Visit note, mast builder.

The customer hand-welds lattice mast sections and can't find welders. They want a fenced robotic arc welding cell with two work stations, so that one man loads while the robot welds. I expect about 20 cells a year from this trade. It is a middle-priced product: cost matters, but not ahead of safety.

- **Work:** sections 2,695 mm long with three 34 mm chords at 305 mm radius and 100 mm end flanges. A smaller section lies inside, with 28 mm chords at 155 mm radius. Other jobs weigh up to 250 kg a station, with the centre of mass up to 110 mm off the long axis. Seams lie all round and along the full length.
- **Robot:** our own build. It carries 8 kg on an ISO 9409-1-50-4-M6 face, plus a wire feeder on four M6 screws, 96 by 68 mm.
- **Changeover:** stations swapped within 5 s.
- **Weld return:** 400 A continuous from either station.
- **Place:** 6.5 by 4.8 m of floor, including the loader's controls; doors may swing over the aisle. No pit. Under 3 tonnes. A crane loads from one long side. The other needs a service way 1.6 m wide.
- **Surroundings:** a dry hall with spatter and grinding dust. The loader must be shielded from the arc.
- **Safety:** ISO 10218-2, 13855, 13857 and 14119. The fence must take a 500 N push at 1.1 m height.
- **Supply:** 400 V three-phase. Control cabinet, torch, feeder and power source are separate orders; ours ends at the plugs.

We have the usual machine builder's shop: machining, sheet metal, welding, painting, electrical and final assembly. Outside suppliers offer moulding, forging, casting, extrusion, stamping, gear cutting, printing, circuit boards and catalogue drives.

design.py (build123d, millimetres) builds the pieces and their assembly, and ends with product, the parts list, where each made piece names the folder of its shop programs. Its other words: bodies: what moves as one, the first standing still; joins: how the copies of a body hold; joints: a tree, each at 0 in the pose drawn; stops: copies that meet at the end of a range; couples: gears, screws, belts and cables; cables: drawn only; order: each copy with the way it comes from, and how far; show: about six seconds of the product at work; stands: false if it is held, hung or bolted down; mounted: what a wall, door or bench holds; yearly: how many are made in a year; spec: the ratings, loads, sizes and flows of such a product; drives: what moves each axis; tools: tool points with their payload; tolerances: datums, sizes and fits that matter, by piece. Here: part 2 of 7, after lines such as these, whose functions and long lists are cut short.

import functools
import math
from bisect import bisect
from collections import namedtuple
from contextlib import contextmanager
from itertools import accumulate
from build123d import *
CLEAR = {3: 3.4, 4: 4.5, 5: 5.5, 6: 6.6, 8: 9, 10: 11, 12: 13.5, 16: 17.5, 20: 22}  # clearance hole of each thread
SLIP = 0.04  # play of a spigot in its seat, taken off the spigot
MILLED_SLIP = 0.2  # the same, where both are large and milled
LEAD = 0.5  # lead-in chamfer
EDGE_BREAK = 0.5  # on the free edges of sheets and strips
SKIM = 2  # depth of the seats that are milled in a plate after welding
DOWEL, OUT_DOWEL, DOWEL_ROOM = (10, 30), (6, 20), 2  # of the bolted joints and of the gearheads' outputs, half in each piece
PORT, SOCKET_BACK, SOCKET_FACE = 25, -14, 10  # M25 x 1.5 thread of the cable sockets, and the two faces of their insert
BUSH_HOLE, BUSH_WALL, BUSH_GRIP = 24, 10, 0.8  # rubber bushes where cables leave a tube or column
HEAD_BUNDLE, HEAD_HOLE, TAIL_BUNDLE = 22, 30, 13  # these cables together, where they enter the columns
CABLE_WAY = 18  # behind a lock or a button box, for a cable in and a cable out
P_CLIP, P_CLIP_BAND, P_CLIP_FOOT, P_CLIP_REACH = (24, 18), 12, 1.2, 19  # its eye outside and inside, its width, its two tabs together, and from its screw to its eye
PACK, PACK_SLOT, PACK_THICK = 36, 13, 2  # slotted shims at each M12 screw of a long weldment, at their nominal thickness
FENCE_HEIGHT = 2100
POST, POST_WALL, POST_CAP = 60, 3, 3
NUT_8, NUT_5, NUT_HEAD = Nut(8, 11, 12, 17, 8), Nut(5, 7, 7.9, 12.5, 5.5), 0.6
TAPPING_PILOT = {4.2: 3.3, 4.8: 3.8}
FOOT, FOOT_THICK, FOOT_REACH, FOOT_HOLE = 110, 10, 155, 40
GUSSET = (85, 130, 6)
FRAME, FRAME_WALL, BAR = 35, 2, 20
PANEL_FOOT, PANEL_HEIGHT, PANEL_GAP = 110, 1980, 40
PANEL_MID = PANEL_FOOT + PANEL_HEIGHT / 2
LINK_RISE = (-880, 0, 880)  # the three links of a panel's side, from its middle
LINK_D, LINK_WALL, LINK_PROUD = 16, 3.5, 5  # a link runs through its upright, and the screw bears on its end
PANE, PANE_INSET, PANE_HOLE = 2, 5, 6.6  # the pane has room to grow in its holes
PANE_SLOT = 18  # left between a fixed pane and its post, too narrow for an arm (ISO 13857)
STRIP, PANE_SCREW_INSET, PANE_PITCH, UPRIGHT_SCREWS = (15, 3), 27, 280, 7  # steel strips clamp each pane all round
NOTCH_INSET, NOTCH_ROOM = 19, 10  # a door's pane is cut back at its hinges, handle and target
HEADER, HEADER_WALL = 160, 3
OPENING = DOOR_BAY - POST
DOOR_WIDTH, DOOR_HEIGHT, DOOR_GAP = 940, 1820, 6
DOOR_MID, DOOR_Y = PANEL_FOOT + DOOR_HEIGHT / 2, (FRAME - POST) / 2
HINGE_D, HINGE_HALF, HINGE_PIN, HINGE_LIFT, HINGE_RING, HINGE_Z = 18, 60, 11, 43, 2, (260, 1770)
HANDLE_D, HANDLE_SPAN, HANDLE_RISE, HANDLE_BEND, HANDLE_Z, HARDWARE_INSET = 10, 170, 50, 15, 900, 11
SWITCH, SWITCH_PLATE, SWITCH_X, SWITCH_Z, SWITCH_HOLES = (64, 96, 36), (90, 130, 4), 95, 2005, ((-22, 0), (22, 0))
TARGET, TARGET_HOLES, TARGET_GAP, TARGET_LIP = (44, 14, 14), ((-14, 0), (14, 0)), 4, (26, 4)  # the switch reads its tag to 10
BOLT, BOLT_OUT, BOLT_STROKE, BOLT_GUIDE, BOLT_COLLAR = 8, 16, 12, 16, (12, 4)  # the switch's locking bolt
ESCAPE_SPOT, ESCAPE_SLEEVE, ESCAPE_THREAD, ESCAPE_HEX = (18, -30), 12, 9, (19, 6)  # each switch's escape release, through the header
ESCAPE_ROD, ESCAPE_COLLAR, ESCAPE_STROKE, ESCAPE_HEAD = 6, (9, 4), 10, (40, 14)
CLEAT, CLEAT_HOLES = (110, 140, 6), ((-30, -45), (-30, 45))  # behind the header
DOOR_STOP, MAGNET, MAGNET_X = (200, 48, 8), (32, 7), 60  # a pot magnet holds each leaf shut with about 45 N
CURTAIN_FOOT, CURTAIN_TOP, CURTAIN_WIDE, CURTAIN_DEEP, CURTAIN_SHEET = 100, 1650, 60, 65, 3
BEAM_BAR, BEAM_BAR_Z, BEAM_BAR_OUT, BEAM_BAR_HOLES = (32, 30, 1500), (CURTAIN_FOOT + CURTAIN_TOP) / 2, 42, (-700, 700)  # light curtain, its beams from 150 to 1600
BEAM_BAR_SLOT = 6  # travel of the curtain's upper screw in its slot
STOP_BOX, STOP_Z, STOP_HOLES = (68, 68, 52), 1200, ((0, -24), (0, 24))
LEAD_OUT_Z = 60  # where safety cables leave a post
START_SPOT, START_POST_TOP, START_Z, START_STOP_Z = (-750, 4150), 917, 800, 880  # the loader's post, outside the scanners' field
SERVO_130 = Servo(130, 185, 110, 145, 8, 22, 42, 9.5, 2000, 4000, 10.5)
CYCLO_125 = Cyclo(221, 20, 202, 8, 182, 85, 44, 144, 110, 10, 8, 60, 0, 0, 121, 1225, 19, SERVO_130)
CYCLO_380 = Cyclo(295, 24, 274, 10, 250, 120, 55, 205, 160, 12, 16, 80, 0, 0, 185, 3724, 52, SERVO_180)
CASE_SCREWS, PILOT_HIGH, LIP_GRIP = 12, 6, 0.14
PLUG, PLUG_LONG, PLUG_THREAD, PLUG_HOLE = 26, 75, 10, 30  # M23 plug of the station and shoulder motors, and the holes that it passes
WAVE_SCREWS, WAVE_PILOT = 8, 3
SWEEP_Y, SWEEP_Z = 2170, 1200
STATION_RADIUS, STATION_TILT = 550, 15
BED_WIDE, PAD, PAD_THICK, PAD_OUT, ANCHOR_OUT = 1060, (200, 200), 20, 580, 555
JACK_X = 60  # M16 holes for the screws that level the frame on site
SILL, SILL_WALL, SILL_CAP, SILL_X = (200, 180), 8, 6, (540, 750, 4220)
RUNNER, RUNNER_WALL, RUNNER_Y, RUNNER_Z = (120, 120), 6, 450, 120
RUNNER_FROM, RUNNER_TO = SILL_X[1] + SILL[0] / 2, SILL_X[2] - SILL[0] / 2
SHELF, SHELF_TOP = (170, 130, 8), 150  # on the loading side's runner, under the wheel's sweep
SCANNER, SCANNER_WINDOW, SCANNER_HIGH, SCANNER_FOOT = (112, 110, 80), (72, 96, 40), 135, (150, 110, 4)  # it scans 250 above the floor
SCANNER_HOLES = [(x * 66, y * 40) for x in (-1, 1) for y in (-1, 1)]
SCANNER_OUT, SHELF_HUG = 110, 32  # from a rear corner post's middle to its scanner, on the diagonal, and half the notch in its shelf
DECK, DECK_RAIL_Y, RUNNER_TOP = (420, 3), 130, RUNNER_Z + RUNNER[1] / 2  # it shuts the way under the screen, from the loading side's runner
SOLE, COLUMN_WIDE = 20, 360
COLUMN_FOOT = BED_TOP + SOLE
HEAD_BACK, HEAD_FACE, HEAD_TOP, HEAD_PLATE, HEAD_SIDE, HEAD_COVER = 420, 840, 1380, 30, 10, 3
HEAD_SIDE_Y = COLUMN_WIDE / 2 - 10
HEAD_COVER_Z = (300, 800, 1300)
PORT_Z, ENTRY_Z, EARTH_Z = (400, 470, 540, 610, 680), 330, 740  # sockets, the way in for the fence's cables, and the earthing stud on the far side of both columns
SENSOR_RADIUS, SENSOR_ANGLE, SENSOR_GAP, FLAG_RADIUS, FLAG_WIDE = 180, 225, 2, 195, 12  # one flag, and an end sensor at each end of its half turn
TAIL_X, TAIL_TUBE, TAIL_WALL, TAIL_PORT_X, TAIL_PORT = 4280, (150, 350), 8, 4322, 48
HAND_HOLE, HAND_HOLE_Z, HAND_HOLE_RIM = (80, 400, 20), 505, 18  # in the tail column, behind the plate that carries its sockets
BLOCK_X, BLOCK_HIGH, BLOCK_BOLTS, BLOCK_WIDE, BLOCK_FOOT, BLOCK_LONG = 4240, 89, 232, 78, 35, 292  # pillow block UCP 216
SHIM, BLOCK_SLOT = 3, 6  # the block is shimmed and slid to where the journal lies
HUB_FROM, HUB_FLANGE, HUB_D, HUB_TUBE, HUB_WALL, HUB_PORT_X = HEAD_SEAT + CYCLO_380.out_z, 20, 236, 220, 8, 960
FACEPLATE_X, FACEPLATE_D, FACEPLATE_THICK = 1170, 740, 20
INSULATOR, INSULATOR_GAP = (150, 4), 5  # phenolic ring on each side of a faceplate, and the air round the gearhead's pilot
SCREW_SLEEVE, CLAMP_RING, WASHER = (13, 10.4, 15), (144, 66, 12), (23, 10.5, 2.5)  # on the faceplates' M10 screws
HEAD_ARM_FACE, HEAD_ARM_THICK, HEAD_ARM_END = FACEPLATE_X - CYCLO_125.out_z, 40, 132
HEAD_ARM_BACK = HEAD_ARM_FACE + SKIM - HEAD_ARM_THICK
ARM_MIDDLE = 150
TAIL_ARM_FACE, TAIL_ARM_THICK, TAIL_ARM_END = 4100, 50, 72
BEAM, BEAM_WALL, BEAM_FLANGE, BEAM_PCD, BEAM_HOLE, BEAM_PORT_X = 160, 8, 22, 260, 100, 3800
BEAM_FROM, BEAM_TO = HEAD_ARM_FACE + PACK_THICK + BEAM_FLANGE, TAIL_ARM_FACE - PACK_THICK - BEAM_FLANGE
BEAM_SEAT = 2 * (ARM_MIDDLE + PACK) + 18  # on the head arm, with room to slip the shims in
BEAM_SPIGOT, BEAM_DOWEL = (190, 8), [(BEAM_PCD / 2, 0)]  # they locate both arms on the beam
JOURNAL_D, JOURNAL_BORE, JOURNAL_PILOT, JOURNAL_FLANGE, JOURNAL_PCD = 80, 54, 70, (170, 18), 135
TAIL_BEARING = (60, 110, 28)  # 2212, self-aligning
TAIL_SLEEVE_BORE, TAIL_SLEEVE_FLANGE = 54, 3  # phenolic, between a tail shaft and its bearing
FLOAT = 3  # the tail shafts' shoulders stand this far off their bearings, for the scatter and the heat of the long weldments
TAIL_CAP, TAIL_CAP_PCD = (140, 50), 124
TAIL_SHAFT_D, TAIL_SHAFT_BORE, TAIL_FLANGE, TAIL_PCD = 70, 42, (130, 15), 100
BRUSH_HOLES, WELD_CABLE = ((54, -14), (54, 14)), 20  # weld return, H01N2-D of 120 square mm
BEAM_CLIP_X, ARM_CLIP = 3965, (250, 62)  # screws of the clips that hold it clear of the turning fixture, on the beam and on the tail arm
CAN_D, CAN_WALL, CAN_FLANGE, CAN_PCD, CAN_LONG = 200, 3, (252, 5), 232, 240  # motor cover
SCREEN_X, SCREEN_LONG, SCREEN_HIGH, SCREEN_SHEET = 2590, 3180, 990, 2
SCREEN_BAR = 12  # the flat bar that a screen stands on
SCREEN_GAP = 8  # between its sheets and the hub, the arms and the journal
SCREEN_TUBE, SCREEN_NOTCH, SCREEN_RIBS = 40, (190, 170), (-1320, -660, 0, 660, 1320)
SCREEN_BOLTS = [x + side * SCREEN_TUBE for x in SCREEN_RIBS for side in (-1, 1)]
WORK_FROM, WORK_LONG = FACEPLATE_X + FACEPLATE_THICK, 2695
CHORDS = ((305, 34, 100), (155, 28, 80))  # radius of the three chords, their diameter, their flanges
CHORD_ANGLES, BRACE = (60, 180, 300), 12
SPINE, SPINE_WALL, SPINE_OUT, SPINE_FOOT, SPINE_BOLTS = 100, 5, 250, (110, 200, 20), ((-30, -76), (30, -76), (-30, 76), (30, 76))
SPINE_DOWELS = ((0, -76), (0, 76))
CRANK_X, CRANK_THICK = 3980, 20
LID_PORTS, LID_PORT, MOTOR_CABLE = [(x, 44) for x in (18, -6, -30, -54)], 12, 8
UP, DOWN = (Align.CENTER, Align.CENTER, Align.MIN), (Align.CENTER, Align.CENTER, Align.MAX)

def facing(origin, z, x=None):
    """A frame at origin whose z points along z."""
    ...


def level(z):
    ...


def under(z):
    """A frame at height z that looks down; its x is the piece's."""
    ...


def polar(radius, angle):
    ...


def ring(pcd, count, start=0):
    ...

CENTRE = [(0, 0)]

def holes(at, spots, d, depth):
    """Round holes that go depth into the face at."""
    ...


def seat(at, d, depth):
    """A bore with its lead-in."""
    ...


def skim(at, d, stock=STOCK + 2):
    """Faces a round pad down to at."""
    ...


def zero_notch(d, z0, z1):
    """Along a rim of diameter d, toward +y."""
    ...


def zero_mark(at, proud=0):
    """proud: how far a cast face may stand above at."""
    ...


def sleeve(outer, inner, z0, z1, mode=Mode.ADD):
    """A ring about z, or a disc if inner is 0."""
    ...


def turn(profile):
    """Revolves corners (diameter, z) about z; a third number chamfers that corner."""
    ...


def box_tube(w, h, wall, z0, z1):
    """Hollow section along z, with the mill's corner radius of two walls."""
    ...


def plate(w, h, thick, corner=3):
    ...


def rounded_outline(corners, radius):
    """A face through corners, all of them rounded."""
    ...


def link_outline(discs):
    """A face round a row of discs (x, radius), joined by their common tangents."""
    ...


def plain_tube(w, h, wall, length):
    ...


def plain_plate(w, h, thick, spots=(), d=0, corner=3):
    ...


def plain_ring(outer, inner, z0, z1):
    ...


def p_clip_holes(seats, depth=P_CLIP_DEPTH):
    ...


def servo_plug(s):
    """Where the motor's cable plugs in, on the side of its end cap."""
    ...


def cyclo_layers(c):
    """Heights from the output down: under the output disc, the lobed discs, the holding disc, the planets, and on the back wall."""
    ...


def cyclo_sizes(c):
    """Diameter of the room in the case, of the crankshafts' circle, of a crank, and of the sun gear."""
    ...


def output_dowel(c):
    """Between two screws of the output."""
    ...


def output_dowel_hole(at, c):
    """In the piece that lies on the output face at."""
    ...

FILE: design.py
def make_cyclo_centre_gear(c):
    _, _, hold, planets, back = cyclo_layers(c)
    with BuildPart() as gear:
        sleeve(2 * c.offset - c.motor.shaft - 13, c.bore + 8, back + 1, planets)
        sleeve(cyclo_sizes(c)[3], c.bore + 8, planets, hold - 1)
    return gear.part


# ---- Strain wave reducers
def make_wave_case(w):
    top, room, shaft = w.out_z - WAVE_PILOT - 1, w.out_d + 0.06, w.shaft + 0.06
    with BuildPart() as case:
        turn([(shaft, -w.depth), (w.body - SLIP, -w.depth, 0.8), (w.body - SLIP, 0), (w.od, 0), (w.od, w.flange), (w.body, w.flange), (w.body, top, 0.8), (room, top), (room, 2), (shaft, 2)])
        holes(level(w.flange), ring(w.pcd, WAVE_SCREWS), CLEAR[w.m], w.flange)
        zero_notch(w.od, 0, w.flange)
        zero_notch(w.body, w.flange, top)
    return case.part


def make_wave_output(w):
    with BuildPart() as disc:
        turn([(w.shaft + 0.9, 2.1), (w.out_d - SLIP, 2.1), (w.out_d - SLIP, w.out_z, LEAD), (w.shaft + 0.9, w.out_z)])
        holes(level(w.out_z), ring(w.out_pcd, WAVE_SCREWS), w.out_m, 2.5 * w.out_m)
    return disc.part


def make_wave_input(w):
    with BuildPart() as shaft:
        turn([(w.bore, -w.tail), (w.in_d - SLIP, -w.tail, 0.3), (w.in_d - SLIP, -w.depth - 0.1), (w.shaft, -w.depth - 0.1), (w.shaft, w.out_z - 1), (w.bore, w.out_z - 1)])
        holes(under(-w.tail), ring(w.in_pcd, 3), w.in_m, 5.5)
    return shaft.part


# ================================================================ Fence

POST_TOP = FENCE_HEIGHT - POST_CAP


def post_face(angle, z=0):
    """A frame on the post's face that looks toward angle; its y is up."""
    return Rot(0, 0, angle) * facing((POST / 2, 0, z), (1, 0, 0))


def post_tube(linked):
    """The tube, with holes for the panel links' nuts on the faces named."""
    box_tube(POST, POST, POST_WALL, FOOT_THICK, POST_TOP)
    for angle in linked:
        holes(post_face(angle, PANEL_MID), [(0, z) for z in LINK_RISE], NUT_8.hole, POST_WALL)


def button_seat(at):
    """Holes for a button box's nuts and its cable."""
    holes(at, STOP_HOLES, NUT_5.hole, POST_WALL)
    holes(at, CENTRE, CABLE_WAY, POST_WALL)


def make_line_post():
    with BuildPart() as post:
        post_tube((0, 180))
    return post.part


def make_corner_post():
    with BuildPart() as post:
        post_tube((0, 90))
    return post.part


def make_reset_post():
    with BuildPart() as post:
        post_tube((0, 90))
        button_seat(post_face(180, STOP_Z))
        holes(post_face(90, LEAD_OUT_Z), CENTRE, LID_PORT, POST_WALL)
    return post.part


def make_gate_post():
    with BuildPart() as post:
        post_tube((0, 180))
        holes(post_face(90, FENCE_HEIGHT - HEADER / 2), [(0, z) for _, z in CLEAT_HOLES], NUT_8.hole, POST_WALL)
        for angle in (0, 180):  # way for the door switches' cables
            holes(post_face(angle, FENCE_HEIGHT - HEADER / 2), CENTRE, 14, POST_WALL)
        button_seat(post_face(90, STOP_Z))
        holes(post_face(90, LEAD_OUT_Z), CENTRE, LID_PORT, POST_WALL)
    return post.part


def make_stop_post():
    with BuildPart() as post:
        post_tube((0, 180))
        button_seat(post_face(-90, STOP_Z))
        holes(post_face(90, LEAD_OUT_Z), CENTRE, LID_PORT, POST_WALL)
    return post.part


def make_start_post():
    with BuildPart() as post:
        box_tube(POST, POST, POST_WALL, FOOT_THICK, START_POST_TOP)
        for z in (START_STOP_Z, START_Z):
            button_seat(post_face(-90, z))
        holes(post_face(90, LEAD_OUT_Z), CENTRE, LID_PORT, POST_WALL)
    return post.part


def make_post_cap():
    return plain_plate(POST - 2, POST - 2, POST_CAP, corner=5)


FOOT_HOLES = ((-FOOT_HOLE, FOOT_HOLE), (FOOT_HOLE, -FOOT_HOLE))
LONG_FOOT_HOLES = ((-FOOT_HOLE + 8, FOOT_REACH - 25), (FOOT_HOLE, -FOOT_HOLE))


def make_post_foot():
    return plain_plate(FOOT, FOOT, FOOT_THICK, FOOT_HOLES, CLEAR[10], 5)


def make_long_foot():
    with BuildPart() as foot:
        with BuildSketch(), Locations((0, (FOOT_REACH - FOOT / 2) / 2)):
            RectangleRounded(FOOT, FOOT_REACH + FOOT / 2, 5)
        extrude(amount=FOOT_THICK)
        holes(level(FOOT_THICK), LONG_FOOT_HOLES, CLEAR[10], FOOT_THICK)
    return foot.part


def make_gusset():
    out, high, thick = GUSSET
    with BuildPart() as gusset:
        extrude(rounded_outline([(0, 0), (out, 0), (out, 12), (12, high), (0, high)], 2), thick)
    return gusset.part


def mitred(length):
    """A frame tube along z, mitred at both ends; +x is the frame's edge and -y the cell's outside."""
    box_tube(FRAME, FRAME, FRAME_WALL, -length / 2, length / 2)
    for way in (-1, 1):
        split(bisect_by=Plane((FRAME / 2, 0, way * length / 2), z_dir=(1, 0, -way)), keep=Keep.TOP)


FRAME_OUTSIDE = facing((0, -FRAME / 2, 0), (0, -1, 0))


def screw_row(count):
    return [PANE_PITCH * (k - (count - 1) / 2) for k in range(count)]


def rail_screws(width):
    return width // PANE_PITCH


def pane_pilots(count):
    holes(FRAME_OUTSIDE, [(FRAME / 2 - PANE_SCREW_INSET, z) for z in screw_row(count)], TAPPING_PILOT[4.8], FRAME_WALL)


def make_panel_upright():
    with BuildPart() as upright:
        mitred(PANEL_HEIGHT)
        holes(facing((FRAME / 2, 0, 0), (1, 0, 0)), [(0, z) for z in LINK_RISE], LINK_D + 0.25, FRAME)
        pane_pilots(UPRIGHT_SCREWS)
    return upright.part


def panel_width(bay):
    return bay - POST - 2 * PANEL_GAP


def make_panel_rail(bay):
    with BuildPart() as rail:
        mitred(panel_width(bay))
        pane_pilots(rail_screws(panel_width(bay)))
    return rail.part


def make_bar(height):
    return plain_tube(BAR, BAR, FRAME_WALL, height - 2 * FRAME)


def pane_holes(width, height):
    return ([(side * (width / 2 - PANE_SCREW_INSET), z) for side in (-1, 1) for z in screw_row(UPRIGHT_SCREWS)]
            + [(x, side * (height / 2 - PANE_SCREW_INSET)) for side in (-1, 1) for x in screw_row(rail_screws(width))])


def make_pane(width, height):
    return plain_plate(width + 2 * (PANEL_GAP - PANE_SLOT), height - 2 * PANE_INSET, PANE, pane_holes(width, height), PANE_HOLE, 5)


def make_strip(long, count):
    """Flat bar with rolled edges, along y."""
    wide, thick = STRIP
    with BuildPart() as strip:
        with BuildSketch(Plane.XZ), Locations((0, thick / 2)):
            RectangleRounded(wide, thick, EDGE_BREAK)
        extrude(amount=long / 2, both=True)
        holes(level(thick), [(0, y) for y in screw_row(count)], CLEAR[5], thick)
    return strip.part


def make_upright_strip(height):
    return make_strip(height - 2 * PANE_SCREW_INSET + STRIP[0], UPRIGHT_SCREWS)


def make_rail_strip(width):
    return make_strip(width - 2 * PANE_SCREW_INSET - STRIP[0] - 1, rail_screws(width))


def make_panel_link():
    return plain_ring(LINK_D, LINK_D - 2 * LINK_WALL, -FRAME - LINK_PROUD, PANEL_GAP - NUT_HEAD)


def make_seal(leg, lip, thick, long):
    """Rubber angle along y. Its leg is glued to a face at z = 0, and its lip stands off that face."""
    with BuildPart() as seal:
        with BuildSketch(Plane.XZ):
            Polygon((0, 0), (0, -lip), (thick, -lip), (thick, -thick), (leg, -thick), (leg, 0), align=None)
        extrude(amount=long / 2, both=True)
    return seal.part


def make_door_stile():
    with BuildPart() as stile:
        mitred(DOOR_HEIGHT)
        pane_pilots(UPRIGHT_SCREWS)
    return stile.part


TARGET_ALONG = SWITCH_X - (OPENING / 2 - DOOR_GAP - DOOR_WIDTH / 2)


def make_door_rail():
    with BuildPart() as rail:
        mitred(DOOR_WIDTH)
        pane_pilots(rail_screws(DOOR_WIDTH))
        holes(FRAME_OUTSIDE, [(FRAME / 2 - HARDWARE_INSET, side * TARGET_ALONG + x) for side in (-1, 1) for x, _ in TARGET_HOLES], TAPPING_PILOT[4.2], FRAME_WALL)
    return rail.part


def make_door_pane():
    """Notched on both sides, so that it serves either leaf."""
    notches = [(z, 2 * HINGE_HALF) for z in HINGE_Z] + [(HANDLE_Z, HANDLE_SPAN + HANDLE_D)]
    with BuildPart() as pane:
        with BuildSketch() as outline:
            Rectangle(DOOR_WIDTH - 2 * PANE_INSET, DOOR_HEIGHT - 2 * PANE_INSET)
            for side in (-1, 1):
                for z, long in notches:
                    with Locations((side * DOOR_WIDTH / 2, z - DOOR_MID)):
                        Rectangle(2 * NOTCH_INSET, long + 2 * NOTCH_ROOM, mode=Mode.SUBTRACT)
                with Locations((side * TARGET_ALONG, DOOR_HEIGHT / 2)):
                    Rectangle(TARGET[0] + 2 * NOTCH_ROOM, 2 * NOTCH_INSET, mode=Mode.SUBTRACT)
            fillet(outline.vertices(), 5)
        extrude(amount=PANE)
        holes(level(PANE), pane_holes(DOOR_WIDTH, DOOR_HEIGHT), PANE_HOLE, PANE)
    return pane.part


def make_handle():
    with BuildPart() as handle:
        with BuildLine() as path:
            FilletPolyline((-HANDLE_SPAN / 2, 0, 0), (-HANDLE_SPAN / 2, 0, HANDLE_RISE), (HANDLE_SPAN / 2, 0, HANDLE_RISE), (HANDLE_SPAN / 2, 0, 0), radius=HANDLE_BEND)
        with BuildSketch(), Locations((-HANDLE_SPAN / 2, 0)):
            Circle(HANDLE_D / 2)
        sweep(path=path.line)
    return handle.part


def make_hinge_pin(hand):
    """The fixed half of a weld-on hinge, with its pin and its weld tab; hand is the way the leaf lies."""
    with BuildPart() as half:
        turn([(0, -HINGE_HALF), (HINGE_D, -HINGE_HALF, 3), (HINGE_D, -HINGE_RING / 2), (HINGE_PIN, -HINGE_RING / 2), (HINGE_PIN, HINGE_LIFT, 1.5), (0, HINGE_LIFT)])
        with Locations((-hand * 11, HINGE_D / 2 - 1.5, -4)):
            Box(22, 3, HINGE_HALF - 8, align=DOWN)
    return half.part


def make_hinge_ring():
    return plain_ring(HINGE_D, HINGE_PIN + 0.2, -HINGE_RING / 2, HINGE_RING / 2)


def make_hinge_eye(hand):
    bore = HINGE_PIN + 0.2
    with BuildPart() as half:
        turn([(bore, HINGE_RING / 2), (HINGE_D, HINGE_RING / 2), (HINGE_D, HINGE_HALF, 3), (0, HINGE_HALF), (0, HINGE_LIFT + 1), (bore, HINGE_LIFT + 1)])
        with Locations((hand * 10, HINGE_D / 2 - 1.5, 4)):
            Box(20, 3, HINGE_HALF - 8, align=UP)
    return half.part


def make_header():
    """Along z; +x is up and -y the cell's outside."""
    rise = SWITCH_Z - (FENCE_HEIGHT - HEADER / 2)
    with BuildPart() as header:
        box_tube(HEADER, POST, HEADER_WALL, -OPENING / 2, OPENING / 2)
        outside = facing((0, -POST / 2, 0), (0, -1, 0))
        holes(outside, [(rise, side * SWITCH_X + x) for side in (-1, 1) for x, _ in SWITCH_HOLES], NUT_5.hole, HEADER_WALL)
        holes(outside, [(rise, side * SWITCH_X) for side in (-1, 1)], CABLE_WAY, HEADER_WALL)
        holes(outside, [(rise + ESCAPE_SPOT[1], side * SWITCH_X - ESCAPE_SPOT[0]) for side in (-1, 1)], CLEAR[ESCAPE_SLEEVE], POST)
    return header.part


def make_header_cleat():
    return plain_plate(*CLEAT, CLEAT_HOLES, CLEAR[8], 5)


MAGNET_SPOTS = [(side * MAGNET_X, 0) for side in (-1, 1)]


def make_door_stop():
    return plain_plate(*DOOR_STOP, MAGNET_SPOTS, 4)


def make_door_magnet():
    """Its back lies on z = 0."""
    d, high = MAGNET
    with BuildPart() as pot:
        turn([(0, -8), (4, -8, 0.4), (4, 0), (d, 0, 1), (d, high), (0, high)])
    return pot.part


def make_switch_plate():
    with BuildPart() as shim:
        plate(*SWITCH_PLATE, 5)
        holes(level(SWITCH_PLATE[2]), SWITCH_HOLES, NUT_5.hole + 2, SWITCH_PLATE[2])
        holes(level(SWITCH_PLATE[2]), CENTRE, CABLE_WAY, SWITCH_PLATE[2])
        holes(level(SWITCH_PLATE[2]), [ESCAPE_SPOT], CLEAR[ESCAPE_SLEEVE], SWITCH_PLATE[2])
    return shim.part


BOLT_AT = facing((0, -SWITCH[1] / 2, BOLT_OUT), (0, -1, 0))  # where the bolt leaves the switch's underside


def make_door_switch():
    with BuildPart() as switch:
        plate(*SWITCH, 6)
        chamfer(switch.faces().sort_by(Axis.Z)[-1].edges(), 2)
        holes(level(SWITCH[2]), SWITCH_HOLES, CLEAR[5], SWITCH[2])
        holes(level(SWITCH[2]), SWITCH_HOLES, 10, 8)
        holes(BOLT_AT, CENTRE, BOLT + 0.1, BOLT_GUIDE)
        holes(BOLT_AT * level(-BOLT_GUIDE), CENTRE, BOLT_COLLAR[0] + 0.1, BOLT_COLLAR[1] + BOLT_STROKE)
        holes(Pos(*ESCAPE_SPOT) * under(0), CENTRE, ESCAPE_SLEEVE, ESCAPE_THREAD + 1)
        holes(Pos(*ESCAPE_SPOT) * under(0), CENTRE, ESCAPE_ROD + 1, ESCAPE_THREAD + ESCAPE_STROKE + 1)
    return switch.part


def make_door_bolt():
    """Shot by a spring, and drawn by a solenoid or by the escape release's cam; these are left off."""
    (collar, thick), tip = BOLT_COLLAR, BOLT_STROKE + TARGET_GAP / 2
    with BuildPart() as bolt:
        turn([(0, -BOLT_GUIDE - thick), (collar, -BOLT_GUIDE - thick), (collar, -BOLT_GUIDE), (BOLT, -BOLT_GUIDE), (BOLT, tip, 1.5), (0, tip)])
    return bolt.part


ESCAPE_END = -POST - SWITCH_PLATE[2] - ESCAPE_THREAD


def make_escape_sleeve():
    """Its hexagon lies on the header's inner face, z = 0, and its end is screwed into the switch's back."""
    (flats, high), (collar, thick) = ESCAPE_HEX, ESCAPE_COLLAR
    with BuildPart() as guide:
        turn([(0, ESCAPE_END), (ESCAPE_SLEEVE, ESCAPE_END, 1), (ESCAPE_SLEEVE, 0), (0, 0)])
        with BuildSketch():
            RegularPolygon(flats / 2, 6, major_radius=False)
        extrude(amount=high)
        holes(level(high), CENTRE, ESCAPE_ROD + 0.1, high - ESCAPE_END)
        holes(level(0), CENTRE, collar + 0.1, thick + ESCAPE_STROKE)
    return guide.part


def make_escape_button():
    """It stays in until it is pulled out again; its detent is left off."""
    (head, high), (collar, thick), neck = ESCAPE_HEAD, ESCAPE_COLLAR, ESCAPE_HEX[1] + ESCAPE_STROKE + 1
    with BuildPart() as button:
        turn([(0, ESCAPE_END), (ESCAPE_ROD, ESCAPE_END, 1), (ESCAPE_ROD, -thick), (collar, -thick), (collar, 0), (ESCAPE_ROD, 0),
              (ESCAPE_ROD, neck), (head, neck, 1), (head, neck + high, 4), (0, neck + high)])
    return button.part


def make_switch_target():
    """From its foot on the door it reaches up, past the switch's plate, and takes the bolt; its lip lies on the leaf's top, so that a pull doesn't prise it off."""
    (wide, foot, deep), (lip, lip_thick) = TARGET, TARGET_LIP
    reach = SWITCH_Z - SWITCH[1] / 2 - TARGET_GAP - (PANEL_FOOT + DOOR_HEIGHT - HARDWARE_INSET)
    bolt, back, top = BOLT_OUT + SWITCH_PLATE[2] - NUT_HEAD, SWITCH_PLATE[2] + 2, HARDWARE_INSET + lip_thick
    with BuildPart() as target:
        with BuildSketch(Plane.YZ):
            Polygon((-foot / 2, 0), (HARDWARE_INSET, 0), (HARDWARE_INSET, -lip), (top, -lip), (top, back), (reach, back), (reach, 2 * deep), (top, 2 * deep), (top, deep), (-foot / 2, deep), align=None)
        extrude(amount=wide / 2, both=True)
        holes(level(deep), TARGET_HOLES, CLEAR[4], deep)
        holes(facing((0, reach, bolt), (0, 1, 0)), CENTRE, BOLT + 2, reach - top)
    return target.part


def make_curtain_housing():
    """A channel along z with its web on x = 0, open toward +x."""
    t, half = CURTAIN_SHEET, CURTAIN_WIDE / 2
    with BuildPart() as housing:
        with BuildSketch(Plane.XY.offset(CURTAIN_FOOT)):
            with Locations((CURTAIN_DEEP, 0)):
                RectangleRounded(2 * CURTAIN_DEEP, CURTAIN_WIDE, 2 * t)
                RectangleRounded(2 * CURTAIN_DEEP - 2 * t, CURTAIN_WIDE - 2 * t, t, mode=Mode.SUBTRACT)
            split(bisect_by=Plane.YZ.offset(CURTAIN_DEEP), keep=Keep.BOTTOM)
        extrude(amount=CURTAIN_TOP - CURTAIN_FOOT)
        chamfer(housing.edges().group_by(Axis.Z)[-1] + housing.edges().filter_by(Axis.Z).group_by(Axis.X)[-1], EDGE_BREAK)
        holes(facing((t, 0, PANEL_MID), (1, 0, 0)), [(0, z) for z in LINK_RISE[:2]], CLEAR[8], t)
        holes(flange := facing((BEAM_BAR_OUT, -half, BEAM_BAR_Z), (0, -1, 0)), [(0, BEAM_BAR_HOLES[0])], CLEAR[5], t)
        with BuildSketch(Plane(flange)), Locations((0, BEAM_BAR_HOLES[1])):
            SlotCenterToCenter(BEAM_BAR_SLOT, CLEAR[5], rotation=90)
        extrude(amount=-t, mode=Mode.SUBTRACT)
    return housing.part


def make_curtain_bar():
    """Its side lies on y = 0 and its window looks toward +x."""
    deep, wide, long = BEAM_BAR
    with BuildPart() as bar:
        with BuildSketch(), Locations((0, wide / 2)):
            RectangleRounded(deep, wide, 4)
        extrude(amount=long / 2, both=True)
        with Locations((deep / 2, wide / 2, 0)):
            Box(2, 16, long - 60, mode=Mode.SUBTRACT)
        holes(facing((0, 0, 0), (0, -1, 0)), [(0, z) for z in BEAM_BAR_HOLES], 5, 12)
    return bar.part


def button_box():
    high = STOP_BOX[2]
    plate(*STOP_BOX, 6)
    holes(level(high), STOP_HOLES, CLEAR[5], high)
    holes(level(high), STOP_HOLES, 10, high - 6)


def make_stop_button():
    high = STOP_BOX[2]
    with BuildPart() as station:
        button_box()
        turn([(0, high), (24, high), (24, high + 16), (36, high + 16), (36, high + 30, 4), (0, high + 30)])
    return station.part


def make_start_station():
    """Reset and start."""
    with BuildPart() as station:
        button_box()
        with Locations(level(STOP_BOX[2])), GridLocations(30, 0, 2, 1):
            Cylinder(14, 8, align=UP)
            Cylinder(11, 11, align=UP)
    return station.part


def make_reset_station():
    """Key switch and reset; the key is drawn out."""
    with BuildPart() as station:
        add(make_start_station())
        with Locations((-15, 0, STOP_BOX[2] + 11)):
            Box(2, 9, 10, align=DOWN, mode=Mode.SUBTRACT)
    return station.part


# ================================================================ Positioner: the standing frame

def make_floor_pad():
    y = ANCHOR_OUT - PAD_OUT + PAD[1] / 2
    with BuildPart() as foot:
        plate(*PAD, PAD_THICK, 10)
        holes(level(PAD_THICK), [(0, y)], CLEAR[20], PAD_THICK)
        holes(level(PAD_THICK), [(JACK_X, y)], 16, PAD_THICK)
    return foot.part


def make_sill():
    return plain_tube(*SILL, SILL_WALL, BED_WIDE - 2 * SILL_CAP)


def make_sill_cap():
    return plain_plate(SILL[0] - 8, SILL[1] - 8, SILL_CAP, CENTRE, 6, 14)


def make_runner():
    return plain_tube(*RUNNER, RUNNER_WALL, RUNNER_TO - RUNNER_FROM)


def make_deck():
    with BuildPart() as deck:
        Box(RUNNER_TO - RUNNER_FROM - 4, *DECK, align=UP)
        chamfer(deck.edges().filter_by(Axis.X), EDGE_BREAK)
    return deck.part


def make_deck_rail():
    return plain_tube(POST, POST, POST_WALL, RUNNER_TO - RUNNER_FROM)


def make_scanner_shelf():
    return plain_plate(*SHELF, SCANNER_HOLES, 5)


def make_corner_shelf():
    """From its scanner's middle; the notch toward -y takes the post's corner."""
    (wide, deep, thick), apex = SHELF, POST / math.sqrt(2) - SCANNER_OUT
    edge = [(SHELF_HUG, apex - SHELF_HUG), (wide / 2, -deep / 2), (wide / 2, deep / 2)]
    with BuildPart() as shelf:
        extrude(rounded_outline([(0, apex), *edge, *[(-x, y) for x, y in edge[::-1]]], 3), thick)
        holes(level(thick), SCANNER_HOLES, 5, thick)
    return shelf.part


def make_scanner():
    (low, high, tall), body_top = SCANNER_WINDOW, SCANNER[2]
    with BuildPart() as scanner:
        plate(*SCANNER_FOOT, 6)
        plate(*SCANNER, 12)
        turn([(0, body_top), (low, body_top), (high, body_top + tall), (high + 6, body_top + tall), (high + 6, SCANNER_HIGH, 3), (0, SCANNER_HIGH)])
        holes(level(SCANNER_FOOT[2]), SCANNER_HOLES, CLEAR[5], SCANNER_FOOT[2])
    return scanner.part


def make_head_sole():
    return plain_plate(HEAD_FACE - HEAD_BACK + 30, COLUMN_WIDE + 30, SOLE, corner=10)


HEAD_HIGH = HEAD_TOP - HEAD_SIDE - COLUMN_FOOT
HEAD_SIDE_LONG = HEAD_FACE - HEAD_PLATE - HEAD_BACK - HEAD_COVER


def head_plate_blank():
    """About the sweep axis; the reducer seats on top."""
    with BuildSketch() as outline:
        with Locations((0, COLUMN_FOOT + HEAD_HIGH / 2 - SWEEP_Z)):
            RectangleRounded(COLUMN_WIDE, HEAD_HIGH, 3)
    return outline.sketch


SENSOR_SPOTS = ring(2 * SENSOR_RADIUS, 2, SENSOR_ANGLE)  # the first sees the flag with station A at the arm, the second with station B
SENSOR_NUT = HEAD_FACE - HUB_FROM + SENSOR_GAP


def make_head_plate():
    c, face, floor = CYCLO_380, level(HEAD_PLATE), level(HEAD_PLATE - SKIM)
    with BuildPart() as front:
        extrude(head_plate_blank(), HEAD_PLATE)
        skim(floor, c.od + 5)
        seat(floor, c.body, HEAD_PLATE)
        holes(floor, ring(c.pcd, CASE_SCREWS), c.m, HEAD_PLATE)
        holes(face, SENSOR_SPOTS, 12, HEAD_PLATE)
    return front.part


def column_ports(at, count, wall, entry=BUSH_HOLE):
    """On a face whose y is the height above the floor."""
    holes(at, [(0, z) for z in PORT_Z[:count]], PORT, wall)
    holes(at, [(0, ENTRY_Z)], entry, wall)


def make_head_side(ports=False):
    """x from its rear edge, y from the floor."""
    with BuildPart() as side:
        with BuildSketch(), Locations((HEAD_SIDE_LONG / 2, COLUMN_FOOT + HEAD_HIGH / 2)):
            RectangleRounded(HEAD_SIDE_LONG, HEAD_HIGH, 3)
        extrude(amount=HEAD_SIDE)
        holes(facing((0, 0, HEAD_SIDE / 2), (-1, 0, 0)), [(z, 0) for z in HEAD_COVER_Z], 5, 16)
        if ports:
            column_ports(face := Pos(HEAD_SIDE_LONG / 2, 0, HEAD_SIDE), 3, HEAD_SIDE, HEAD_HOLE)
            holes(face, [(0, EARTH_Z)], 8, HEAD_SIDE)
    return side.part


def make_head_top():
    return plain_plate(HEAD_FACE - HEAD_BACK, COLUMN_WIDE, HEAD_SIDE)


HEAD_COVER_HOLES = [(side * HEAD_SIDE_Y, z - COLUMN_FOOT - HEAD_HIGH / 2) for side in (-1, 1) for z in HEAD_COVER_Z]


def make_head_cover():
    with BuildPart() as cover:
        plate(COLUMN_WIDE, HEAD_HIGH - 8, HEAD_COVER, 5)
        holes(level(HEAD_COVER), HEAD_COVER_HOLES, CLEAR[5], HEAD_COVER)
        with BuildSketch(), Locations((0, -430), (0, 430)), GridLocations(0, 22, 1, 5):  # vents
            SlotOverall(200, 7)
        extrude(amount=HEAD_COVER, mode=Mode.SUBTRACT)
    return cover.part


def make_end_sensor():
    """Inductive switch M12 x 1, its face on z = 0."""
    with BuildPart() as sensor:
        turn([(0, -90), (12, -90, 1), (12, 0, 1), (0, 0)])
        with BuildSketch(Plane.XY.offset(SENSOR_NUT)):
            RegularPolygon(8.5, 6, major_radius=False)
        extrude(amount=4)
    return sensor.part


TAIL_TOP = SWEEP_Z - BLOCK_HIGH - SHIM
BLOCK_HOLES = [(BLOCK_X - TAIL_X, side * BLOCK_BOLTS / 2) for side in (-1, 1)]


def make_tail_sole():
    return plain_plate(TAIL_TUBE[0] + 24, TAIL_TUBE[1] + 60, SOLE, corner=10)


HAND_HOLE_AT = facing((0, TAIL_TUBE[1] / 2, HAND_HOLE_Z), (0, 1, 0), (-1, 0, 0))
TAIL_COVER_HOLES = [(x * (HAND_HOLE[0] + HAND_HOLE_RIM) / 2, y * HAND_HOLE[1] / 2) for x in (-1, 1) for y in (-1, 0, 1)]


def make_tail_column():
    with BuildPart() as column:
        box_tube(*TAIL_TUBE, TAIL_WALL, COLUMN_FOOT, TAIL_TOP - SOLE)
        holes(HAND_HOLE_AT, [(0, EARTH_Z - HAND_HOLE_Z)], 8, TAIL_WALL)
        with BuildSketch(Plane(HAND_HOLE_AT)):
            RectangleRounded(*HAND_HOLE)
        extrude(amount=-TAIL_WALL, mode=Mode.SUBTRACT)
        holes(HAND_HOLE_AT, TAIL_COVER_HOLES, 5, TAIL_WALL)
    return column.part


def make_tail_cover():
    """Its sockets are screwed in and wired before it goes on the column."""
    with BuildPart() as cover:
        plate(HAND_HOLE[0] + 2 * HAND_HOLE_RIM, HAND_HOLE[1] + 2 * HAND_HOLE_RIM, TAIL_WALL, 10)
        column_ports(Pos(0, -HAND_HOLE_Z, TAIL_WALL), len(PORT_Z), TAIL_WALL)
        holes(level(TAIL_WALL), TAIL_COVER_HOLES, CLEAR[5], TAIL_WALL)
    return cover.part


def make_tail_top():
    with BuildPart() as top:
        plate(TAIL_TUBE[0] + 20, TAIL_TUBE[1] + 20, SOLE, 10)
        holes(level(SOLE), BLOCK_HOLES, 20, SOLE)
        holes(level(SOLE), [(TAIL_PORT_X - TAIL_X, 0)], TAIL_PORT, SOLE)
    return top.part


def make_block_shim():
    """At its nominal thickness."""
    return plain_plate(BLOCK_WIDE, BLOCK_LONG, SHIM, ring(BLOCK_BOLTS, 2, 90), CLEAR[20], 5)


def make_pillow_block():
    """About its axis, z; the foot lies toward -y."""
    with BuildPart() as block:
        with BuildSketch():
            Circle(BLOCK_HIGH - 2)
            with Locations((0, -BLOCK_HIGH / 2)):
                Rectangle(150, BLOCK_HIGH)
        extrude(amount=28, both=True)
        with Locations((0, BLOCK_FOOT / 2 - BLOCK_HIGH, 0)):
            Box(BLOCK_LONG, BLOCK_FOOT, BLOCK_WIDE)
        Hole(52.03)
        with BuildSketch(Plane(facing((0, BLOCK_FOOT - BLOCK_HIGH, 0), (0, 1, 0)))), Locations(*ring(BLOCK_BOLTS, 2)):
            SlotCenterToCenter(BLOCK_SLOT, CLEAR[20])
        extrude(amount=-BLOCK_FOOT, mode=Mode.SUBTRACT)
    return block.part


INSERT_SCREWS = [Rot(0, 0, angle) * facing((52, 0, 34.5), (1, 0, 0)) for angle in (30, 150)]


def make_pillow_insert():
    """It slides in the block as the wheel grows, and tilts in it; both rings, the balls and the spherical seat as one body."""
    with BuildPart() as insert:
        sleeve(104, JOURNAL_D, -41, 41)
        for at in INSERT_SCREWS:
            holes(at, CENTRE, 10, 14)
    return insert.part


# ================================================================ Positioner: the wheel

def hub_outline():
    """Its flag points toward +x."""
    with BuildSketch() as outline:
        Circle(HUB_D / 2)
        add(rounded_outline([(0, -2 * FLAG_WIDE), (HUB_D / 2, -2 * FLAG_WIDE), (SENSOR_RADIUS - FLAG_WIDE, -FLAG_WIDE / 2), (FLAG_RADIUS, -FLAG_WIDE / 2),
                             (FLAG_RADIUS, FLAG_WIDE / 2), (SENSOR_RADIUS - FLAG_WIDE, FLAG_WIDE / 2), (HUB_D / 2, 2 * FLAG_WIDE), (0, 2 * FLAG_WIDE)], 3))
    return outline.sketch


def make_hub_flange():
    c, face = CYCLO_380, level(HUB_FLANGE)
    with BuildPart() as flange:
        extrude(hub_outline(), HUB_FLANGE)
        seat(under(0), c.pilot, HUB_FLANGE)
        holes(face, ring(c.out_pcd, c.out_count), CLEAR[c.out_m], HUB_FLANGE)
        output_dowel_hole(Rot(0, 0, -SENSOR_ANGLE), c)
    return flange.part


def make_hub_tube():
    with BuildPart() as tube:
        sleeve(HUB_TUBE, HUB_TUBE - 2 * HUB_WALL, HUB_FROM + HUB_FLANGE, HEAD_ARM_BACK)
        holes(facing((HUB_TUBE / 2, 0, HUB_PORT_X), (1, 0, 0)), CENTRE, PLUG_HOLE, HUB_TUBE)
    return tube.part


BEAM_BOLTS = ring(BEAM_PCD, 8, 22.5)

def station(side):
    """A station's frame on an arm that lies along x."""
    return Rot(0, 0, 90 + 90 * side) * Pos(-STATION_RADIUS, 0) * Rot(0, 0, STATION_TILT)


def arm_outline(end):
    return link_outline([(-STATION_RADIUS, end), (0, ARM_MIDDLE), (STATION_RADIUS, end)])


def make_head_arm():
    c, floor = CYCLO_125, level(HEAD_ARM_THICK - SKIM)
    with BuildPart() as arm:
        extrude(arm_outline(HEAD_ARM_END), HEAD_ARM_THICK)
        skim(floor, BEAM_SEAT)
        seat(floor, BEAM_SPIGOT[0], HEAD_ARM_THICK)
        holes(floor * Rot(0, 0, STATION_TILT), BEAM_BOLTS, 12, HEAD_ARM_THICK)
        holes(floor * Rot(0, 0, STATION_TILT), BEAM_DOWEL, DOWEL[0], DOWEL[1] / 2 + DOWEL_ROOM)
        for side in (-1, 1):
            skim(station(side) * floor, c.od + 5)
            seat(station(side) * floor, c.body, HEAD_ARM_THICK)
            holes(station(side) * floor, ring(c.pcd, CASE_SCREWS), c.m, 24)
            holes(station(side) * under(0), ring(CAN_PCD, 4, 45), 5, 15)
    return arm.part


def tail_arm_outline():
    with BuildSketch() as outline:
        add(link_outline([(-STATION_RADIUS, TAIL_ARM_END), (-STATION_RADIUS / 2, TAIL_ARM_END + 10), (STATION_RADIUS / 2, TAIL_ARM_END + 10), (STATION_RADIUS, TAIL_ARM_END)]))
        add(link_outline([(-STATION_RADIUS / 2, TAIL_ARM_END + 10), (0, ARM_MIDDLE), (STATION_RADIUS / 2, TAIL_ARM_END + 10)]))
        with Locations(*ring(STATION_RADIUS + 80, 2)):
            SlotOverall(250, 80, mode=Mode.SUBTRACT)
    return outline.sketch


ARM_CLIPS = [Rot(0, 0, angle) * facing((*ARM_CLIP, 0), (0, 0, -1), (-1, 0, 0)) for angle in (180, 0)]
BEAM_CLIPS = [Rot(0, 0, angle) * facing((BEAM / 2, -P_CLIP_REACH, BEAM_CLIP_X), (1, 0, 0), (0, 0, 1)) for angle in (180, 0)]


def make_tail_arm():
    """Its inner face is z = 0."""
    (_, outer, wide), thick = TAIL_BEARING, TAIL_ARM_THICK
    with BuildPart() as arm:
        extrude(tail_arm_outline(), thick)
        seat(level(thick), JOURNAL_PILOT, thick)
        holes(level(thick) * Rot(0, 0, STATION_TILT), ring(JOURNAL_PCD, 6), 12, 32)
        seat(under(0), *BEAM_SPIGOT)
        holes(Rot(0, 0, STATION_TILT) * under(0), BEAM_BOLTS, 12, 32)
        holes(Rot(0, 0, STATION_TILT) * under(0), BEAM_DOWEL, DOWEL[0], DOWEL[1] / 2 + DOWEL_ROOM)
        for side in (-1, 1):
            seat(station(side) * under(0), outer, wide)
            holes(station(side) * under(0), CENTRE, outer - 14, thick)
            holes(station(side) * under(0), ring(TAIL_CAP_PCD, 4, 45), 6, 18)
        p_clip_holes(ARM_CLIPS)
    return arm.part


def make_centre_beam():
    with BuildPart() as beam:
        box_tube(BEAM, BEAM, BEAM_WALL, BEAM_FROM, BEAM_TO)
        for angle in (0, 180):
            holes(Rot(0, 0, angle) * facing((SCREEN_TUBE / 2, BEAM / 2, SCREEN_X), (0, 1, 0)), [(0, x) for x in SCREEN_BOLTS], 8, BEAM_WALL)
        holes(facing((BEAM / 2, 0, BEAM_PORT_X), (1, 0, 0)), CENTRE, BUSH_HOLE, BEAM)  # for the weld return cables
        p_clip_holes(BEAM_CLIPS, BEAM_WALL)
    return beam.part


def make_beam_flange():
    with BuildPart() as flange:
        sleeve(2 * ARM_MIDDLE, BEAM_HOLE, 0, BEAM_FLANGE)
        sleeve(BEAM_SPIGOT[0] - MILLED_SLIP, BEAM_HOLE, BEAM_FLANGE, BEAM_FLANGE + BEAM_SPIGOT[1])
        holes(level(BEAM_FLANGE), BEAM_BOLTS, CLEAR[12], BEAM_FLANGE)
        holes(level(BEAM_FLANGE), BEAM_DOWEL, DOWEL[0], BEAM_FLANGE)
    return flange.part


JOURNAL_FROM = TAIL_ARM_FACE + TAIL_ARM_THICK


def make_journal():
    (flange, thick), shoulder, end = JOURNAL_FLANGE, BLOCK_X - 41 - FLOAT - JOURNAL_FROM, BLOCK_X + 44 - JOURNAL_FROM
    pilot, d = JOURNAL_PILOT - SLIP, JOURNAL_D - SLIP
    with BuildPart() as journal:
        turn([(JOURNAL_BORE, -8, 1), (pilot, -8, 1), (pilot, 0), (flange, 0, 1), (flange, thick, 1), (94, thick), (94, shoulder, LEAD), (d, shoulder), (d, end, 1), (JOURNAL_BORE, end, 2)])
        holes(level(thick), ring(JOURNAL_PCD, 6), CLEAR[12], thick)
    return journal.part


def make_tail_bearing_outer():
    _, outer, wide = TAIL_BEARING
    with BuildPart() as race:
        sleeve(outer, 80.06, 0, wide)
        sleeve(96.06, 0, 4.97, wide - 4.97, Mode.SUBTRACT)
    return race.part


def make_tail_bearing_inner():
    bore, _, wide = TAIL_BEARING
    with BuildPart() as race:
        sleeve(80, bore, 0, wide)
        sleeve(96, bore, 5, wide - 5)
    return race.part


def make_tail_cap():
    """It lies on the arm at z = 0 and holds the bearing's outer ring."""
    (d, long), bore = TAIL_CAP, TAIL_SHAFT_D + 6
    with BuildPart() as cap:
        turn([(96, 0, LEAD), (d, 0, 1), (d, long, 2), (bore, long, 1), (bore, 3, LEAD), (96, 3)])
        holes(level(long), ring(TAIL_CAP_PCD, 4, 45), CLEAR[6], long)
        holes(level(long), BRUSH_HOLES, 6, 18)
    return cap.part


TAIL_SHAFT_FROM = CRANK_X + CRANK_THICK
TAIL_SHOULDER, TAIL_END = TAIL_ARM_FACE - FLOAT - TAIL_SLEEVE_FLANGE - TAIL_SHAFT_FROM, JOURNAL_FROM - 2 - TAIL_SHAFT_FROM
TAIL_DOWELS = ring(TAIL_PCD, 2, 90)


def make_tail_shaft():
    """The fixture's floating end: it slides in its bearing, and is pushed back to take the fixture out."""
    (flange, thick), d = TAIL_FLANGE, TAIL_SLEEVE_BORE - 0.1
    with BuildPart() as shaft:
        turn([(TAIL_SHAFT_BORE, 0, 1), (flange, 0, 1), (flange, thick, 1), (TAIL_SHAFT_D, thick), (TAIL_SHAFT_D, TAIL_SHOULDER, 1), (d, TAIL_SHOULDER), (d, TAIL_END, 1), (TAIL_SHAFT_BORE, TAIL_END, 1)])
        holes(level(thick), ring(TAIL_PCD, 4, 45), 12, thick)
        holes(level(thick), TAIL_DOWELS, DOWEL[0], thick)
    return shaft.part


def make_tail_sleeve():
    """Keeps the weld current out of the tail bearing."""
    d, neck = TAIL_BEARING[0] - 0.03, TAIL_SHOULDER + TAIL_SLEEVE_FLANGE
    with BuildPart() as bush:
        turn([(TAIL_SLEEVE_BORE, TAIL_SHOULDER, LEAD), (TAIL_SHAFT_D, TAIL_SHOULDER, LEAD), (TAIL_SHAFT_D, neck, LEAD), (d, neck), (d, TAIL_END, 1), (TAIL_SLEEVE_BORE, TAIL_END, LEAD)])
    return bush.part


def make_weld_brush():
    """Its sprung copper-graphite shoe runs on the tail shaft; shoe, spring and insulated holder as one body."""
    with BuildPart() as holder:
        with BuildSketch():
            with Locations((47, 0)):
                RectangleRounded(42, 46, 4)
            Circle(TAIL_SHAFT_D / 2 + 0.02, mode=Mode.SUBTRACT)
        extrude(amount=20)
        holes(level(20), BRUSH_HOLES, CLEAR[6], 20)
    return holder.part


def make_can_flange():
    d, thick = CAN_FLANGE
    with BuildPart() as flange:
        sleeve(d, CAN_D - 2 * CAN_WALL, 0, thick)
        holes(level(thick), ring(CAN_PCD, 4, 45), CLEAR[5], thick)
    return flange.part


def make_can_tube():
    with BuildPart() as tube:
        sleeve(CAN_D, CAN_D - 2 * CAN_WALL, CAN_FLANGE[1], CAN_LONG - CAN_WALL)
        holes(CAN_PORT_AT, CENTRE, PLUG_HOLE, 10)
    return tube.part


def make_can_end():
    with BuildPart() as end:
        sleeve(CAN_D - 2, 0, 0, CAN_WALL)
        with BuildSketch(), GridLocations(0, 16, 1, 7):  # vents
            SlotOverall(110, 6)
        extrude(amount=CAN_WALL, mode=Mode.SUBTRACT)
    return end.part


STATION_PLUG_X = HEAD_ARM_FACE - CYCLO_125.depth + servo_plug(SERVO_130)[2]
CAN_PORT_AT = facing((CAN_D / 2, 0, HEAD_ARM_BACK - STATION_PLUG_X), (1, 0, 0))
SCREEN_FOOT = BEAM / 2


def cover_screws(side):
    """On a half of the screen: beside the beam's flange, and at the free end."""
    flange = abs((BEAM_TO if side > 0 else BEAM_FROM) - SCREEN_X)
    return [(flange - 25, ARM_MIDDLE - 10), (SCREEN_LONG / 2 - 10, ARM_MIDDLE - 10)]


def make_screen_cover(side):
    """Closes the gap between a screen sheet and the beam's flange, the arm, and the hub or the journal, to 1; over the rim of the beam's flange at the head, which is lower than the arm, 6 stay open. It slips over the arm once the screen stands."""
    near, far, arm, d = (BEAM_TO, JOURNAL_FROM, ARM_MIDDLE + 1, JOURNAL_FLANGE[0]) if side > 0 else (BEAM_FROM, HEAD_ARM_BACK, ARM_MIDDLE + 6, HUB_TUBE)  # the head arm's edge slopes
    near, far, hub = abs(near - SCREEN_X) - 1, abs(far - SCREEN_X) + 1, d / 2 + 1
    foot, top, end = SCREEN_FOOT + 1, ARM_MIDDLE + 35, SCREEN_LONG / 2
    with BuildPart() as cover:
        extrude(rounded_outline([(near - 35, foot), (near, foot), (near, arm), (far, arm), (far, hub), (end, hub), (end, top), (near - 35, top)], 2), SCREEN_SHEET)
        holes(level(SCREEN_SHEET), cover_screws(side), CLEAR[5], SCREEN_SHEET)
    return cover.part


def make_screen_sheet(side):
    """The head's (-1) or the tail's (1) half, from the screen's middle and the sweep axis. Its edge follows the beam, the arm, and the hub or the journal."""
    near, far, d = (BEAM_TO, JOURNAL_FROM, JOURNAL_FLANGE[0]) if side > 0 else (BEAM_FROM, HEAD_ARM_BACK, HUB_TUBE)
    near, far, end = abs(near - SCREEN_X) - SCREEN_GAP, abs(far - SCREEN_X) + SCREEN_GAP, SCREEN_LONG / 2
    foot, arm, hub = SCREEN_FOOT + 2, ARM_MIDDLE + SCREEN_GAP, d / 2 + SCREEN_GAP
    row = round(max(y for _, y in BEAM_BOLTS))
    notch = [(near, row - 10), (near - 6, row - 10), (near - 6, row + 10), (near, row + 10)]  # it passes the beam's screw heads on its way in
    with BuildPart() as sheet:
        extrude(rounded_outline([(1, foot), (near, foot), *notch, (near, arm), (far, arm), (far, hub), (end, hub), (end, SCREEN_HIGH), (1, SCREEN_HIGH)], 2), SCREEN_SHEET)
        holes(level(SCREEN_SHEET), cover_screws(side), TAPPING_PILOT[4.8], SCREEN_SHEET)
        for out in ((1, 0), (0, 1)):  # its free end and top
            for z, side in ((EDGE_BREAK, -1), (SCREEN_SHEET - EDGE_BREAK, 1)):
                split(bisect_by=Plane((end, SCREEN_HIGH, z), z_dir=(*out, side)), keep=Keep.BOTTOM)
    return sheet.part


def make_screen_foot():
    half = SCREEN_LONG / 2 - SCREEN_NOTCH[0]
    with BuildPart() as rail:
        Box(SCREEN_TUBE, SCREEN_BAR, 2 * half)
        holes(facing((0, SCREEN_BAR / 2, 0), (0, 1, 0)), [(0, x) for x in SCREEN_BOLTS], CLEAR[8], SCREEN_BAR)
    return rail.part


def make_screen_rail():
    return plain_tube(SCREEN_TUBE, SCREEN_TUBE, FRAME_WALL, SCREEN_LONG)


def make_screen_rib():
    return plain_tube(SCREEN_TUBE, SCREEN_TUBE, FRAME_WALL, SCREEN_HIGH - SCREEN_FOOT - SCREEN_BAR - SCREEN_TUBE)


def make_screen_end():
    return plain_tube(SCREEN_TUBE, SCREEN_TUBE, FRAME_WALL, SCREEN_HIGH - SCREEN_NOTCH[1] - SCREEN_TUBE)


# ================================================================ Fixture and work

def make_faceplate():
    """No metal of it touches its gearhead."""
    c, face = CYCLO_125, level(FACEPLATE_THICK)
    with BuildPart() as disc:
        sleeve(FACEPLATE_D, 0, 0, FACEPLATE_THICK)
        seat(under(0), *INSULATOR)
        holes(face, CENTRE, c.pilot + 2 * INSULATOR_GAP, FACEPLATE_THICK)
        holes(face, ring(c.out_pcd, c.out_count), SCREW_SLEEVE[0] + 0.5, FACEPLATE_THICK)
        holes(face, output_dowel(c), OUT_DOWEL[0], FACEPLATE_THICK)
        holes(face * Pos(SPINE_OUT, 0), SPINE_BOLTS, 12, FACEPLATE_THICK)
        holes(face * Pos(SPINE_OUT, 0), SPINE_DOWELS, DOWEL[0], FACEPLATE_THICK)
        zero_mark(Pos(0, c.od / 2 + 8) * under(0))
    return disc.part


def make_insulator():
    """One centres the faceplate on the gearhead's pilot, and one lies under the clamp ring."""
    c, (d, thick) = CYCLO_125, INSULATOR
    with BuildPart() as disc:
        sleeve(d - MILLED_SLIP, c.pilot, 0, thick)
        holes(level(thick), ring(c.out_pcd, c.out_count), CLEAR[c.out_m], thick)
        holes(level(thick), output_dowel(c), OUT_DOWEL[0] + 0.5, thick)
    return disc.part


def make_clamp_ring():
    """Spreads the eight screws' 45 kN each over the insulators, at 33 MPa. At a friction of 0.15 the joint carries 2970 N m, and its ceramic pin only clocks it."""
    c, (outer, inner, thick) = CYCLO_125, CLAMP_RING
    with BuildPart() as disc:
        sleeve(outer, inner, 0, thick)
        holes(level(thick), ring(c.out_pcd, c.out_count), CLEAR[c.out_m], thick)
    return disc.part


def make_screw_sleeve():
    """It lies between the two insulators, and bears no load."""
    d, bore, long = SCREW_SLEEVE
    return plain_ring(d, bore, -long, 0)


def make_washer():
    """DIN 6796, pressed flat; it follows the insulators as they settle."""
    outer, inner, thick = WASHER
    return plain_ring(outer, inner, 0, thick)


def make_spine():
    return plain_tube(SPINE, SPINE, SPINE_WALL, CRANK_X - WORK_FROM - PACK_THICK - SPINE_FOOT[2])


def make_spine_foot():
    with BuildPart() as foot:
        plate(*SPINE_FOOT, 8)
        holes(level(SPINE_FOOT[2]), SPINE_BOLTS, CLEAR[12], SPINE_FOOT[2])
        holes(level(SPINE_FOOT[2]), SPINE_DOWELS, DOWEL[0], SPINE_FOOT[2])
    return foot.part


def make_crank():
    """Its face on the tail shaft stays bare, for the weld current."""
    with BuildPart() as crank:
        extrude(link_outline([(0, TAIL_FLANGE[0] / 2 + 8), (SPINE_OUT, 0.8 * SPINE)]), CRANK_THICK)
        holes(level(CRANK_THICK), CENTRE, TAIL_SHAFT_BORE, CRANK_THICK)
        holes(level(CRANK_THICK), ring(TAIL_PCD, 4, 45), CLEAR[12], CRANK_THICK)
        holes(level(CRANK_THICK), TAIL_DOWELS, DOWEL[0], CRANK_THICK)
    return crank.part


(OUTER_R, OUTER_D, _), (INNER_R, INNER_D, _) = CHORDS
TOP_CHORD = polar(OUTER_R, CHORD_ANGLES[0])
